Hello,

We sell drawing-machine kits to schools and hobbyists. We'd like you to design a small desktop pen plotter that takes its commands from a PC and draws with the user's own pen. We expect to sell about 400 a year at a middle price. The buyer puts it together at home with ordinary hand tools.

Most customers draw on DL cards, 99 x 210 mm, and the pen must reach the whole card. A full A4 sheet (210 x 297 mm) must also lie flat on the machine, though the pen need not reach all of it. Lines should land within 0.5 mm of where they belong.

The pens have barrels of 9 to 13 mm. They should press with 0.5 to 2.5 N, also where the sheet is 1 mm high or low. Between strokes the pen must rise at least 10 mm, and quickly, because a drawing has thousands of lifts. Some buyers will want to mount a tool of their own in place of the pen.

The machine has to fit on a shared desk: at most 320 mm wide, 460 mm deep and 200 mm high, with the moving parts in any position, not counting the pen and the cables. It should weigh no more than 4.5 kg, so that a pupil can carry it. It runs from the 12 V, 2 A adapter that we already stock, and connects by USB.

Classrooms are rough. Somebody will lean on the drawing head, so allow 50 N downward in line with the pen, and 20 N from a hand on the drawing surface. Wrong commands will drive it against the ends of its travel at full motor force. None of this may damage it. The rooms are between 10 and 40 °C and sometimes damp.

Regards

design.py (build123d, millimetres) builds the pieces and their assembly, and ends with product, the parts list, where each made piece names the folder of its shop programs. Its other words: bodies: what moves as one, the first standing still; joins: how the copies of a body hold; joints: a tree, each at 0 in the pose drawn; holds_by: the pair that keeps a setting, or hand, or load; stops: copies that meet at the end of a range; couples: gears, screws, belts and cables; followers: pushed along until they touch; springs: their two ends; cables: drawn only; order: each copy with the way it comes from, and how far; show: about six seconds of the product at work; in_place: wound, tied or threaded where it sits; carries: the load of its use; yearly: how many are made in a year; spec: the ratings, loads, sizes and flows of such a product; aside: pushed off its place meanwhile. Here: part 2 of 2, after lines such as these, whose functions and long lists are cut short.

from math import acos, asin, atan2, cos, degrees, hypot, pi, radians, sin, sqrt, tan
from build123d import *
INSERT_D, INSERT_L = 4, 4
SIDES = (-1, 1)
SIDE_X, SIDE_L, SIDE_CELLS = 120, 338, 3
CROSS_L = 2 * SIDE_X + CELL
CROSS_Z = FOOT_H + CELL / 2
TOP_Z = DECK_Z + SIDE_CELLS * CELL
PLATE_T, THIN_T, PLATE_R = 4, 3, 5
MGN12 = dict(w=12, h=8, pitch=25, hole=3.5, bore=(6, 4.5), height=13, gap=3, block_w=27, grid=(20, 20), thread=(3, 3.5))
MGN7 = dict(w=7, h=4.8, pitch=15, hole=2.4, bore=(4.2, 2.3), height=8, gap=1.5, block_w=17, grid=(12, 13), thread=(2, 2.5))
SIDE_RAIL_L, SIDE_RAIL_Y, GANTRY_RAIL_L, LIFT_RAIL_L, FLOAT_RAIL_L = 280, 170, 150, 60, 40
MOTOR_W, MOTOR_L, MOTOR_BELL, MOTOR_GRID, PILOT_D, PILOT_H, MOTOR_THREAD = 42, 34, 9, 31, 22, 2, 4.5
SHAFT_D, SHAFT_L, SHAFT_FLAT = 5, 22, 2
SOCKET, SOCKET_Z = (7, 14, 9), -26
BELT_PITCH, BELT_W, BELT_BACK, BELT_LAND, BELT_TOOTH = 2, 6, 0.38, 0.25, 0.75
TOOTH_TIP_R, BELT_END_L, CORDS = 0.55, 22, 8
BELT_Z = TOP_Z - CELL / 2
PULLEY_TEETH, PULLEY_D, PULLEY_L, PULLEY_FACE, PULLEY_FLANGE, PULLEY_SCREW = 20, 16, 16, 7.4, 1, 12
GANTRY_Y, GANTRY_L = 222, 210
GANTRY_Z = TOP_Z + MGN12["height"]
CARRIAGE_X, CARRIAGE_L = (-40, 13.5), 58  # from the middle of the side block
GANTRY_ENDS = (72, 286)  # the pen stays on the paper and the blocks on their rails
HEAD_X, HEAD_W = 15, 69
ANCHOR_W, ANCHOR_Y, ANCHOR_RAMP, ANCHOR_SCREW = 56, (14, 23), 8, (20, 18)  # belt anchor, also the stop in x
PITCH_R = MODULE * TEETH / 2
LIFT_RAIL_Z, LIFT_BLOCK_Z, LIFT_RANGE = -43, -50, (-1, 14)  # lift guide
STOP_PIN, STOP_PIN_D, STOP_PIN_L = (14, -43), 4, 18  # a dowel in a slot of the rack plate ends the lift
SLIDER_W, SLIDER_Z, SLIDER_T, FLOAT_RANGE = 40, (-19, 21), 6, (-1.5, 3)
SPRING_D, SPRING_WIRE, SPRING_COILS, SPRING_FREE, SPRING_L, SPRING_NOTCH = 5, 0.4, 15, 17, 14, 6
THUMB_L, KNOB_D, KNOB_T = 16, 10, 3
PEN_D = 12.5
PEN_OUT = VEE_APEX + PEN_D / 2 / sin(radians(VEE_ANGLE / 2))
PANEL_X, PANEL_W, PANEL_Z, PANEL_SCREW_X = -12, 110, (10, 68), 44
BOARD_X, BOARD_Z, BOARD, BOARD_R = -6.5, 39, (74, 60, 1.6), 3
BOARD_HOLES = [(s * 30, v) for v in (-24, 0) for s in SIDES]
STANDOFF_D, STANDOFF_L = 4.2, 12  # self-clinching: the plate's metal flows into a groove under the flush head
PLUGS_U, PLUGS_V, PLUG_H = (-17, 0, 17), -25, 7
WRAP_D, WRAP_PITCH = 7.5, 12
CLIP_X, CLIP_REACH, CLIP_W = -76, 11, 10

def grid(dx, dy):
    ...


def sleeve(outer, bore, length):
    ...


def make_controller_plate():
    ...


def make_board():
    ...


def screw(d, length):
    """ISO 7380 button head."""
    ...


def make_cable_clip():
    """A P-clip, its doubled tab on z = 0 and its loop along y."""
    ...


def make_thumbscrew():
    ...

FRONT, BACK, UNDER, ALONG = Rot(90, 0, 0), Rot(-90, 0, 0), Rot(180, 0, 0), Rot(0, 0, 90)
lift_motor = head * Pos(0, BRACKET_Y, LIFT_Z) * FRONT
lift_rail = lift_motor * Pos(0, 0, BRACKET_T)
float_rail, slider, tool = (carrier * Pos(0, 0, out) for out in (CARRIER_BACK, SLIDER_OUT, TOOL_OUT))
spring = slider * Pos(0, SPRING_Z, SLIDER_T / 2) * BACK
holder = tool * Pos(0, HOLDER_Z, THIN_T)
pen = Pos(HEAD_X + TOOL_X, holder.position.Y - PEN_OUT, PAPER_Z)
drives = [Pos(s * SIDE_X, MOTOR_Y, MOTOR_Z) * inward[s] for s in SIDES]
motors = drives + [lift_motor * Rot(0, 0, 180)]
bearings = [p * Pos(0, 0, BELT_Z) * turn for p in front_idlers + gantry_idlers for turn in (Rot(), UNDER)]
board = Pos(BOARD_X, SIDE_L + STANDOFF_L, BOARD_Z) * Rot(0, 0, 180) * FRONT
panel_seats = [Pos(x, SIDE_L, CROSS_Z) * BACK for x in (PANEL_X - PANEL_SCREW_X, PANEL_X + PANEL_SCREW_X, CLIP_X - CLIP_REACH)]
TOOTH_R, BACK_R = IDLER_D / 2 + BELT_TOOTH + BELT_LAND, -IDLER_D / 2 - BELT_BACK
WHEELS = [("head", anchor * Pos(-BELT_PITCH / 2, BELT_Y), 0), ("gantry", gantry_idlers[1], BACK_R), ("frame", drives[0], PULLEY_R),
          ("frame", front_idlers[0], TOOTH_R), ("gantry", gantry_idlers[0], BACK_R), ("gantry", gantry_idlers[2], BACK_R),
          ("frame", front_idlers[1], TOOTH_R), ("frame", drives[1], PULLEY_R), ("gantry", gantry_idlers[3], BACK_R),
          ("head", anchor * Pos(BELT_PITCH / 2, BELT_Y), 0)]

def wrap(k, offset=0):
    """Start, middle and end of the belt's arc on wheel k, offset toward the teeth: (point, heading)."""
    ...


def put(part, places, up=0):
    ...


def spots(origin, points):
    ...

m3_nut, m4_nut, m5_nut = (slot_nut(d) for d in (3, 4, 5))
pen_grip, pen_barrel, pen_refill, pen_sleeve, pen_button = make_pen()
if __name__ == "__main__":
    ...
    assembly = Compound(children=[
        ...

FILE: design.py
        holder * Pos(0, 0, PEN_OUT + PEN_D / 2 + THUMB_L) * make_thumbscrew(),  # Thumbscrew-1
        pen * pen_grip,  # Pen grip-1
        pen * pen_barrel,  # Pen barrel-1
        pen * pen_refill,  # Pen refill-1
        pen * pen_sleeve,  # Pen sleeve-1
        pen * pen_button,  # Pen button-1
        Pos(PANEL_X, SIDE_L + THIN_T, 0) * FRONT * make_controller_plate(),  # Controller plate-1
        panel_seats[2] * make_cable_clip(),  # Cable clip-1
        *put(m5_nut, panel_seats),  # Controller nut

        *put(screw(5, 8), panel_seats, THIN_T),  # Controller screw
        *put(sleeve(STANDOFF_D, 3, STANDOFF_L), spots(board, BOARD_HOLES), -STANDOFF_L),  # Standoff
        board * make_board(),  # Board-1
        *put(screw(3, 6), spots(board, BOARD_HOLES), BOARD[2]),  # Board screw
    ])


# ---- Product

def each(name, first, last=None):
    """Copies by number: each("Foot", 4) is 1 to 4, each("Foot", 3, 4) is 3 and 4."""
    return [f"{name}-{k}" for k in (range(first, last + 1) if last else range(1, first + 1))]


def step(copies, way, travel=30):
    return {"put": copies, "from": way, "travel": travel}


def made(folder, material, finish):
    return {"folder": folder, "material": material, "finish": finish}


def bought(name, finish="stainless steel", **more):
    return {"bought": name, "finish": finish, **more}


def thread(d, start, end, male=False):
    return {"male": male, "d": d, "pitch": {2: 0.4, 3: 0.5, 4: 0.7, 5: 0.8}[d], "from": start, "to": end}


def t_nut(d, finish="zinc steel"):
    return bought(f"T-slot nut M{d}, slot 6", finish, material="steel", threads=[thread(d, [0, 0, -0.4], [0, 0, -4.8])])


def block_threads(guide):
    d, depth = guide["thread"]
    return [thread(d, [x, y, guide["height"]], [x, y, guide["height"] - depth]) for x, y in grid(*guide["grid"])]


UP, DOWN, LEFT, RIGHT, FORE, AFT = [0, 0, 1], [0, 0, -1], [-1, 0, 0], [1, 0, 0], [0, -1, 0], [0, 1, 0]
BLACK, PRINTED = "black anodised", "#222225 plastic"  # the beams come anodised and their sawn ends stay bright
PROFILE, SHEET, BAR = "aluminium 6063-T6", "aluminium 5052-H32", "aluminium 6061-T6"
SIDE_GUIDE, GANTRY_GUIDE = (f"linear guide MGN12H, {length} long" for length in (SIDE_RAIL_L, GANTRY_RAIL_L))
LIFT_GUIDE, FLOAT_GUIDE = (f"linear guide MGN7H, no preload, {length} long" for length in (LIFT_RAIL_L, FLOAT_RAIL_L))
STEPPER, BEARING, PEN = "stepper motor NEMA 17, 34 long, 1.3 A 2.4 ohm 0.28 N m", "flanged ball bearing F625ZZ 5x16x5", "ballpoint pen"
Y_RANGE = [end - GANTRY_Y for end in GANTRY_ENDS]
X_REACH = SIDE_X + CARRIAGE_X[0] - ANCHOR_W / 2
X_RANGE = [-X_REACH - HEAD_X, X_REACH - HEAD_X]
TURN = 360 / (PULLEY_TEETH * BELT_PITCH)  # degrees of a pulley for 1 mm of belt
MOTOR_TORQUE = 120  # N mm, with the drivers set to 0.8 A
PEN_UP = 120  # degrees of the lift motor: the pen travels 11 above the paper
PEN_PARTS = [f"Pen {part}-1" for part in ("grip", "barrel", "refill", "sleeve", "button")]
IDLERS = ["left front idler", "right front idler", "left forward idler", "left rear idler", "right forward idler", "right rear idler"]

def pose(x, y):
    """The H-bot's law: the left motor feeds x - y of belt, the right one x + y."""
    idlers = [(x - y) / TOOTH_R, (x + y) / TOOTH_R, *[x / BACK_R] * 4]
    return {"x": x, "y": y, "left motor": TURN * (x - y), "right motor": TURN * (x + y), **dict(zip(IDLERS, map(degrees, idlers)))}


def lead(plug, *way):
    """A four-wire motor lead from its plug on the board."""
    return [["frame", (board * Pos(PLUGS_U[plug], PLUGS_V, BOARD[2] + PLUG_H)).position, AFT], *way]


def mouth(motor, across=0):
    """Where a lead enters a motor's socket."""
    return (motors[motor] * Pos(MOTOR_W / 2 + SOCKET[0], across, SOCKET_Z)).position


def seam(body, start, end):
    """The edge of the spiral wrap's band, along a straight leg of the head's lead."""
    helix = Helix(WRAP_PITCH, (end - start).length, WRAP_D / 2, start, end - start)
    count = round(4 * (end - start).length / WRAP_PITCH)
    return {"d": 0.8, "finish": "#3a3a3e plastic", "through": [[body, helix @ (k / count), helix % (k / count)] for k in range(count + 1)]}


WRAP_END, CLIP_Y = mouth(2) + (-6, 4, 4), SIDE_L + (WRAP_D + THIN_T) / 2
WRAP_LEGS = [("frame", Vector(CLIP_X, CLIP_Y, 45), Vector(-58, 346, 182)), ("head", Vector(-34, 262, 217), WRAP_END)]
RISE, FALL = ([[body, point, (end - start).normalized()] for point in (start, end)] for body, start, end in WRAP_LEGS)

product = {
    "name": "XY pen plotter",
    "yearly": 400,
    "pieces": {
        "Side beam": made("side_beam", PROFILE, BLACK),
        "Cross beam": made("cross_beam", PROFILE, BLACK),
        "Gantry beam": made("gantry_beam", PROFILE, BLACK),
        "Bed": made("bed", "acrylic", "#0c0c10 plastic"),
        "Bed bush": made("bed_bush", BAR, "aluminium"),
        "Motor plate": made("motor_plate", SHEET, BLACK),
        "Idler plate": made("idler_plate", SHEET, BLACK),
        "Carriage plate": made("carriage_plate", SHEET, BLACK),
        "Stop finger": made("stop_finger", SHEET, BLACK),
        "Head plate": made("head_plate", SHEET, BLACK),
        "Rack plate": made("rack_plate", SHEET, BLACK),
        "Tool plate": made("tool_plate", SHEET, BLACK),
        "Belt clamp": made("belt_clamp", SHEET, BLACK),
        "Controller plate": made("controller_plate", SHEET, BLACK),
        "Lift bracket": made("lift_bracket", BAR, BLACK),
        "Pinion": made("pinion", "free-cutting steel 11SMnPb30", "blackened steel"),
        "Motor spacer": made("motor_spacer", BAR, BLACK),
        "Idler spacer": made("idler_spacer", BAR, "aluminium"),
        "Collar": made("collar", "brass C360", "brass"),
        "Carrier": made("carrier", "PETG", PRINTED),
        "Slider": made("slider", SHEET, BLACK),
        "Pen holder": made("pen_holder", BAR, BLACK),
        "Belt anchor": made("belt_anchor", "PETG", PRINTED),
        "Spring": made("spring", "stainless steel 304", "stainless steel"),
        "Board": made("board", "FR4", "#151517 plastic"),
        "Side rail": bought(SIDE_GUIDE, material="hardened steel"),
        "Side block": bought(SIDE_GUIDE, material="hardened steel", threads=block_threads(MGN12)),
        "Side block end": bought(SIDE_GUIDE, "#d8282c plastic", material="acetal (POM)"),
        "Gantry rail": bought(GANTRY_GUIDE, material="hardened steel"),
        "Gantry block": bought(GANTRY_GUIDE, material="hardened steel", threads=block_threads(MGN12)),
        "Gantry block end": bought(GANTRY_GUIDE, "#d8282c plastic", material="acetal (POM)"),
        "Lift rail": bought(LIFT_GUIDE, material="hardened steel"),
        "Lift block": bought(LIFT_GUIDE, material="hardened steel", threads=block_threads(MGN7)),
        "Float rail": bought(FLOAT_GUIDE, material="hardened steel"),
        "Float block": bought(FLOAT_GUIDE, material="hardened steel", threads=block_threads(MGN7)),
        "Motor": bought(STEPPER, "#252527 paint", grams=205, threads=[thread(3, [x, y, 0], [x, y, -MOTOR_THREAD]) for x, y in grid(MOTOR_GRID, MOTOR_GRID)]),
        "Motor shaft": bought(STEPPER, material="steel"),
        "Motor socket": bought(STEPPER, "white plastic", material="PA6"),
        "Pulley": bought("timing pulley GT2, 20 teeth, bore 5", "aluminium", material="aluminium",
                         threads=[thread(3, [SHAFT_D / 2, 0, PULLEY_SCREW], [PULLEY_D / 2, 0, PULLEY_SCREW])]),
        "Idler hub": bought(BEARING, material="bearing steel 100Cr6"),
        "Idler ring": bought(BEARING, material="bearing steel 100Cr6"),
        "Corner bracket": bought("corner bracket for 20 series beams", "aluminium", material="aluminium"),
        "End cap": bought("end cap for 20 x 20 beams", PRINTED, material="PA6"),
        "Foot": bought("screw-on rubber foot 20 x 15", "black rubber", material="rubber"),
        "Cable clip": bought("P-clip for a 7.5 cable, M5", PRINTED, material="PA6"),
        "Block washer": bought("split spring washer DIN 7980 M3", material="spring steel"),
        "Carrier washer": bought("large washer ISO 7093 M3", material="stainless steel 304"),
        "Thumbscrew": bought(f"thumbscrew M3x{THUMB_L}", "blackened steel", material="steel", threads=[thread(3, [0, 0, 0], [0, 0, -THUMB_L], male=True)]),
        **{f"{name} nut": t_nut(d) for name, d in (("Corner", 5), ("Motor plate", 5), ("Idler plate", 5), ("Controller", 5),
                                                   ("Finger", 5), ("Foot", 4), ("Bed", 3), ("Gantry", 4), ("Rail", 3))},
        "Slot stop nut": t_nut(5, "blackened steel"),
        "Slot stop screw": bought("ISO4026 M5x6", "blackened steel"),
        # Set screws, the front axle nuts and those of the head's screws that touch no plastic go in with threadlocker
        **{name: bought(size) for name, size in {
            "Corner screw": "ISO7380 M5x8", "Motor plate screw": "ISO7380 M5x10", "Controller screw": "ISO7380 M5x8", "Finger screw": "ISO7380 M5x8",
            "Idler plate screw": "ISO7380 M5x10", "Gantry axle": "ISO7380 M5x40", "Front axle": "ISO4762 M5x25",
            "Foot screw": "ISO7380 M4x10", "Gantry screw": "ISO7380 M4x8", "Bed screw": "ISO10642 M3x10",
            "Motor screw": "ISO7380 M3x25", "Bracket screw": "ISO7380 M3x8", "Head screw": "ISO7380 M3x6", "Lift motor screw": "ISO7380 M3x12",
            "Block screw": "ISO7380 M3x8", "Carrier screw": "ISO7380 M3x10", "Tool screw": "ISO7380 M3x10", "Anchor screw": "ISO7380 M3x8",
            "Board screw": "ISO7380 M3x6", "Holder screw": "ISO10642 M3x6", "Rail screw": "ISO4762 M3x8",
            "Lift rail screw": "ISO4762 M2x8", "Rack screw": "ISO4762 M2x6", "Float rail screw": "ISO4762 M2x12", "Slider screw": "ISO4762 M2x8",
            "Set screw": "ISO4026 M3x4", "Pinion screw": "ISO4026 M2.5x3",
            "Front axle nut": "ISO4032 M5", "Lock nut": "ISO7040 M5", "Washer": "ISO7089 M5", "Motor plate washer": "ISO7089 M5",
            "Stop pin": f"ISO2338 {STOP_PIN_D}x{STOP_PIN_L}", "Standoff": "STANDOFF M3x12"}.items()},
        **{f"Belt {length}": bought("open timing belt GT2, 6 wide, cut to 1934", "black rubber", material="rubber") for length in ("side", "crossing", "end")},
        "Insert": bought(f"INSERT M3x{INSERT_L}", "brass"),
        "Paper": bought("sheet of A4 paper", "#eceaf6 paint", material="paper", grams=5, prop=True),
        **{name: bought(PEN, finish, material="PS", grams=2) for name, finish in {
            "Pen grip": "#6cc6f0 plastic", "Pen barrel": "clear", "Pen refill": "white plastic",
            "Pen sleeve": "#5b3fa8 plastic", "Pen button": "#8fd3f2 plastic"}.items()},
    },
    "bodies": {
        "frame": ["Side beam-1"],
        "gantry": [*each("Side block", 2), *each("Side block end", 4), *each("Carriage plate", 2), *each("Block screw", 8), *each("Block washer", 8),
                   "Gantry beam-1", *each("Gantry nut", 4), *each("Gantry screw", 4), "Gantry rail-1", *each("Rail nut", 7, 9), *each("Rail screw", 7, 9),
                   *each("Gantry axle", 4), *each("Collar", 3, 6), *each("Idler spacer", 4), *each("Washer", 4), *each("Idler hub", 5, 12),
                   *each("Lock nut", 4), *each("Stop finger", 2), *each("Finger nut", 2), *each("Finger screw", 2),
                   "Belt crossing-1"],  # the belt runs on here, held to the idlers by its tension
        "head": ["Gantry block-1", *each("Gantry block end", 2), "Head plate-1", *each("Head screw", 4), "Lift bracket-1",
                 *each("Bracket screw", 2), "Motor-3", "Motor socket-3", *each("Lift motor screw", 2), "Lift rail-1", *each("Lift rail screw", 2),
                 "Stop pin-1", "Belt anchor-1", *each("Belt end", 2), "Belt clamp-1", *each("Anchor screw", 6), *each("Insert", 6)],
        "pinion": ["Motor shaft-3", "Pinion-1", "Pinion screw-1"],
        "rack": ["Lift block-1", "Rack plate-1", *each("Rack screw", 4), "Carrier-1", *each("Carrier washer", 4), *each("Carrier screw", 4),
                 "Float rail-1", *each("Float rail screw", 2), "Spring-1"],
        "slider": ["Float block-1", "Slider-1", *each("Slider screw", 4), "Tool plate-1", *each("Tool screw", 4), "Pen holder-1",
                   *each("Holder screw", 2), "Thumbscrew-1", *PEN_PARTS],
        "left pulley": ["Motor shaft-1", "Pulley-1", "Set screw-1"],
        "right pulley": ["Motor shaft-2", "Pulley-2", "Set screw-2"],
        **{name: each("Idler ring", 2 * k + 1, 2 * k + 2) for k, name in enumerate(IDLERS)},
    },
    "joins": [*[[f"End cap-{k + 1}", f"Cross beam-{k // 2 + 1}", "press"] for k in range(4)],
              ["Stop pin-1", "Lift bracket-1", "press"],
              *[[copy, "Controller plate-1", "press"] for copy in each("Standoff", 4)],
              # The knurled inserts are melted in
              *[[copy, "Belt anchor-1", "press"] for copy in each("Insert", 6)],
              ["Paper-1", "Bed-1", "rests"]],  # the user tapes its corners down
    "joints": [
        {"name": "y", "type": "slide", "on": "frame", "moves": "gantry", "at": [SIDE_X, GANTRY_Y, TOP_Z + 6], "axis": AFT, "range": Y_RANGE},
        {"name": "x", "type": "slide", "on": "gantry", "moves": "head", "at": [HEAD_X, GANTRY_Y, GANTRY_Z + 6], "axis": RIGHT, "range": X_RANGE},
        {"name": "lift", "type": "slide", "on": "head", "moves": "rack", "at": (lift_rail * Pos(0, LIFT_BLOCK_Z, 3)).position, "axis": UP, "range": LIFT_RANGE},
        {"name": "float", "type": "slide", "on": "rack", "moves": "slider", "at": (float_rail * Pos(0, 0, 3)).position, "axis": UP, "range": FLOAT_RANGE},
        {"name": "lift motor", "type": "hinge", "on": "head", "moves": "pinion", "at": lift_motor.position, "axis": FORE,
         "range": [degrees(r / PITCH_R) for r in LIFT_RANGE], "holds_by": ["Motor shaft-3", "Motor-3"]},  # by current or detent torque
        {"name": "left motor", "type": "hinge", "on": "frame", "moves": "left pulley", "at": drives[0].position, "axis": DOWN},
        {"name": "right motor", "type": "hinge", "on": "frame", "moves": "right pulley", "at": drives[1].position, "axis": DOWN},
        *[{"name": name, "type": "hinge", "on": "frame" if k < 2 else "gantry", "moves": name, "at": bearings[2 * k].position, "axis": DOWN}
          for k, name in enumerate(IDLERS)],
    ],
    "stops": [*[{"joint": "y", "at": at, "between": ["Stop finger-1", f"Slot stop nut-{k + 1}"]} for k, at in enumerate(Y_RANGE)],
              *[{"joint": "x", "at": at, "between": ["Belt anchor-1", f"Carriage plate-{k + 1}"]} for k, at in enumerate(X_RANGE)],
              *[{"joint": "lift", "at": at, "between": ["Rack plate-1", "Stop pin-1"]} for at in LIFT_RANGE],
              *[{"joint": "float", "at": at, "between": ["Slider-1", "Carrier-1"]} for at in FLOAT_RANGE]],
    # x, y and the idlers follow both drive motors through the belt; no single ratio says so, and pose() moves them together
    "couples": [{"follows": "lift", "drive": "lift motor", "ratio": radians(PITCH_R), "between": ["Rack plate-1", "Pinion-1"]}],
    "followers": [{"joint": "float", "between": ["Pen grip-1", "Bed-1"], "toward": -1}],  # the ball rests on the paper, which lies on the bed
    "springs": [{"copy": "Spring-1", "from": ["slider", spring.position], "to": ["rack", spring.position + (0, 0, SPRING_L)]}],
    "cables": [
        *[{"d": BELT_W / CORDS, "finish": "black rubber",
           "through": [[body, point + (0, 0, BELT_Z + BELT_W * ((n + 0.5) / CORDS - 0.5)), way] for k, (body, _, _) in enumerate(WHEELS) for point, way in wrap(k)]}
          for n in range(CORDS)],
        {"d": 3, "finish": "black rubber", "through": lead(1, ["frame", [-50, 372, 20], LEFT], ["frame", mouth(0) + (5, 0, -10), UP], ["frame", mouth(0), LEFT])},
        {"d": 3, "finish": "black rubber", "through": lead(0, ["frame", [50, 372, 20], RIGHT], ["frame", mouth(1) + (-5, 0, -10), UP], ["frame", mouth(1), RIGHT])},
        {"d": WRAP_D, "finish": "black plastic",  # the head's lead in spiral wrap
         "through": lead(2, ["frame", [-55, 366, 10], [-1, -0.3, 0]], *[["frame", [CLIP_X, CLIP_Y, CROSS_Z + s * CLIP_W / 2], UP] for s in SIDES],
                         *RISE, ["frame", [-43, 305, 230], [0.2, -1, 0.1]], *FALL)},
        *[seam(*leg) for leg in WRAP_LEGS],
        *[{"d": 1.5, "finish": f"{colour} plastic", "through": [["head", WRAP_END, DOWN], ["head", mouth(2, 2 * n - 3), RIGHT]]}
          for n, colour in enumerate(("red", "blue", "green", "black"))],
    ],
    "order": [
        step(each("Side beam", 2), UP),
        step([*each("Corner nut", 5, 8), *each("Motor plate nut", 4), *each("Rail nut", 6), *each("Idler plate nut", 4), *each("Slot stop nut", 4)],
             FORE, SIDE_L + 10),
        step(each("Slot stop screw", 2), RIGHT), step(each("Slot stop screw", 3, 4), LEFT),
        step(each("Cross beam", 2), DOWN),
        step([*each("Corner nut", 4), *each("Foot nut", 4), *each("Bed nut", 4), *each("Controller nut", 3)], LEFT, CROSS_L + 10),
        step(each("Corner bracket", 4), DOWN),
        step(each("Corner screw", 2), AFT), step(each("Corner screw", 3, 4), FORE), step(each("Corner screw", 5, 8), DOWN),
        step(["End cap-1", "End cap-3"], LEFT), step(["End cap-2", "End cap-4"], RIGHT),
        step(each("Foot", 4), DOWN), step(each("Foot screw", 4), DOWN),
        step(["Bed-1"], UP, 80), step(each("Bed bush", 4), UP, 80), step(each("Bed screw", 4), UP, 80),
        step([*each("Side rail", 2), *each("Side block", 2), *each("Side block end", 4)], UP), step(each("Rail screw", 6), UP),
        *[s for k in (1, 2) for s in (
            {"group": f"drive {k}", "steps": [
                step([f"Motor-{k}", f"Motor shaft-{k}", f"Motor socket-{k}"], UP), step([f"Pulley-{k}"], UP), step([f"Set screw-{k}"], (RIGHT, LEFT)[k - 1]),
                step(each("Motor spacer", 4 * k - 3, 4 * k), UP), step([f"Motor plate-{k}"], UP), step(each("Motor screw", 4 * k - 3, 4 * k), UP)]},
            step([f"@drive {k}"], AFT, 60))],
        step(each("Motor plate washer", 4), UP), step(each("Motor plate screw", 4), UP),
        step(each("Idler plate", 2), UP), step(each("Idler plate screw", 4), UP), step(each("Front axle", 2), UP), step(each("Collar", 2), DOWN, 90),
        *[step([f"Idler {ring}-{k}" for ring in ("hub", "ring") for k in (first, first + 2)], DOWN, 90) for first in (1, 2)],
        step(each("Front axle nut", 2), DOWN, 90),
        {"group": "gantry", "steps": [
            step(["Gantry beam-1"], UP), step([*each("Gantry nut", 4), *each("Rail nut", 7, 9), *each("Finger nut", 2)], LEFT, GANTRY_L + 10),
            step(["Gantry rail-1", "Gantry block-1", *each("Gantry block end", 2)], UP), step(each("Rail screw", 7, 9), UP),
            step(each("Carriage plate", 2), UP), step(each("Gantry screw", 4), UP), step(each("Gantry axle", 4), UP, 50),
            step(each("Collar", 3, 6), DOWN, 50), step(each("Idler spacer", 4), DOWN, 50), step(each("Washer", 4), DOWN),
            *[step([f"Idler {ring}-{k}" for ring in ("hub", "ring") for k in range(first, 13, 2)], DOWN) for first in (5, 6)],
            step(each("Lock nut", 4), DOWN),
            step(["Head plate-1"], UP), step(each("Head screw", 4), UP),
            {"group": "anchor", "steps": [step(["Belt anchor-1"], UP), step(each("Insert", 2), UP), step(each("Insert", 3, 6), AFT)]},
            step(["@anchor"], AFT), step(each("Anchor screw", 2), UP),
            {"group": "bracket", "steps": [step(["Lift bracket-1"], UP), step(["Stop pin-1"], FORE)]},
            step(["@bracket"], FORE), step(each("Bracket screw", 2), UP),
            step(["Motor-3", "Motor shaft-3", "Motor socket-3"], AFT, 60), step(each("Lift motor screw", 2), FORE),
            step(["Pinion-1"], FORE), step(["Pinion screw-1"], LEFT, 40),
            step(["Lift rail-1", "Lift block-1"], FORE), {**step(each("Lift rail screw", 2), FORE), "aside": {"Lift block-1": [0, 0, 4]}},
            step(["Rack plate-1"], FORE), step(each("Rack screw", 4), FORE),  # tightened with a slip of paper in the mesh at both ends of the lift
            step(["Carrier-1"], FORE), step(each("Carrier washer", 4), FORE), step(each("Carrier screw", 4), FORE),
            step(["Float rail-1", "Float block-1"], FORE),
            *[{**step([f"Float rail screw-{k + 1}"], FORE), "aside": {"Float block-1": [0, 0, -3 * s]}} for k, s in enumerate(SIDES)],
            {"group": "slider", "steps": [step(["Slider-1"], UP), step(["Tool plate-1"], FORE), step(each("Tool screw", 4), AFT), step(["Spring-1"], UP)]},
            step(["@slider"], FORE), step(each("Slider screw", 4), FORE), step(["Pen holder-1"], FORE), step(each("Holder screw", 2), FORE)]},
        {"put": ["@gantry"], "path": [[0, -80, 0], [0, 0, 80]]}, step(each("Block washer", 8), UP), step(each("Block screw", 8), UP),
        *[{"put": [f"Stop finger-{k + 1}"], "path": [[-25 * s, 0, 0], [0, 30, 0], [0, 0, 80]]} for k, s in enumerate(SIDES)], step(each("Finger screw", 2), AFT),
        {"put": [*each("Belt side", 2), "Belt crossing-1", *each("Belt end", 2)], "in_place": "threaded"},
        step(["Belt clamp-1"], AFT), step(each("Anchor screw", 3, 6), AFT),  # a blade at the rail's end then levers each idler plate forward, to 20 N
        {"group": "controller", "steps": [step(["Controller plate-1"], UP), step(each("Standoff", 4), FORE)]},
        step(["@controller"], AFT), step(["Cable clip-1"], AFT), step(each("Controller screw", 3), AFT),
        step(["Board-1"], AFT), step(each("Board screw", 4), AFT),
        step(["Paper-1"], FORE, 310),
        step(PEN_PARTS, UP, 140), step(["Thumbscrew-1"], FORE),
    ],
    "carries": [{"on": ["Bed-1"], "newtons": 20}],
    "spec": {"size": [282, 401, None], "grams": 3900, "volts": 12, "watts": 24,
             "mates": [["Motor plate-1", "NEMA 17"], ["Motor plate-2", "NEMA 17"]],
             "work": [{"drive": "lift motor", "by": "motor", "out": "lift", "travel": 15, "newtons": 3, "rated": MOTOR_TORQUE}],
             # A taut belt with a stalled motor on both kinds of axle; a hand on the head
             "loads": [{"on": "Front axle-1", "newtons": 90, "way": AFT, "at": bearings[0].position},
                       {"on": "Gantry axle-1", "newtons": 65, "way": [1, -1, 0], "at": bearings[4].position},
                       {"on": "Carrier-1", "newtons": 50, "way": DOWN}]},
    "show": [{"move": {"lift motor": PEN_UP}, "seconds": 0.5}, {"move": pose(-55, -20), "seconds": 0.7}, {"move": {"lift motor": 0}, "seconds": 0.4},
             *[{"move": pose(x, y), "seconds": 0.9} for x, y in ((-55, -140), (30, -140), (30, -20), (-55, -20))],
             {"move": {"lift motor": PEN_UP}, "seconds": 0.4}, {"move": pose(0, 0), "seconds": 0.6}, {"move": {"lift motor": 0}, "seconds": 0.4}],
}
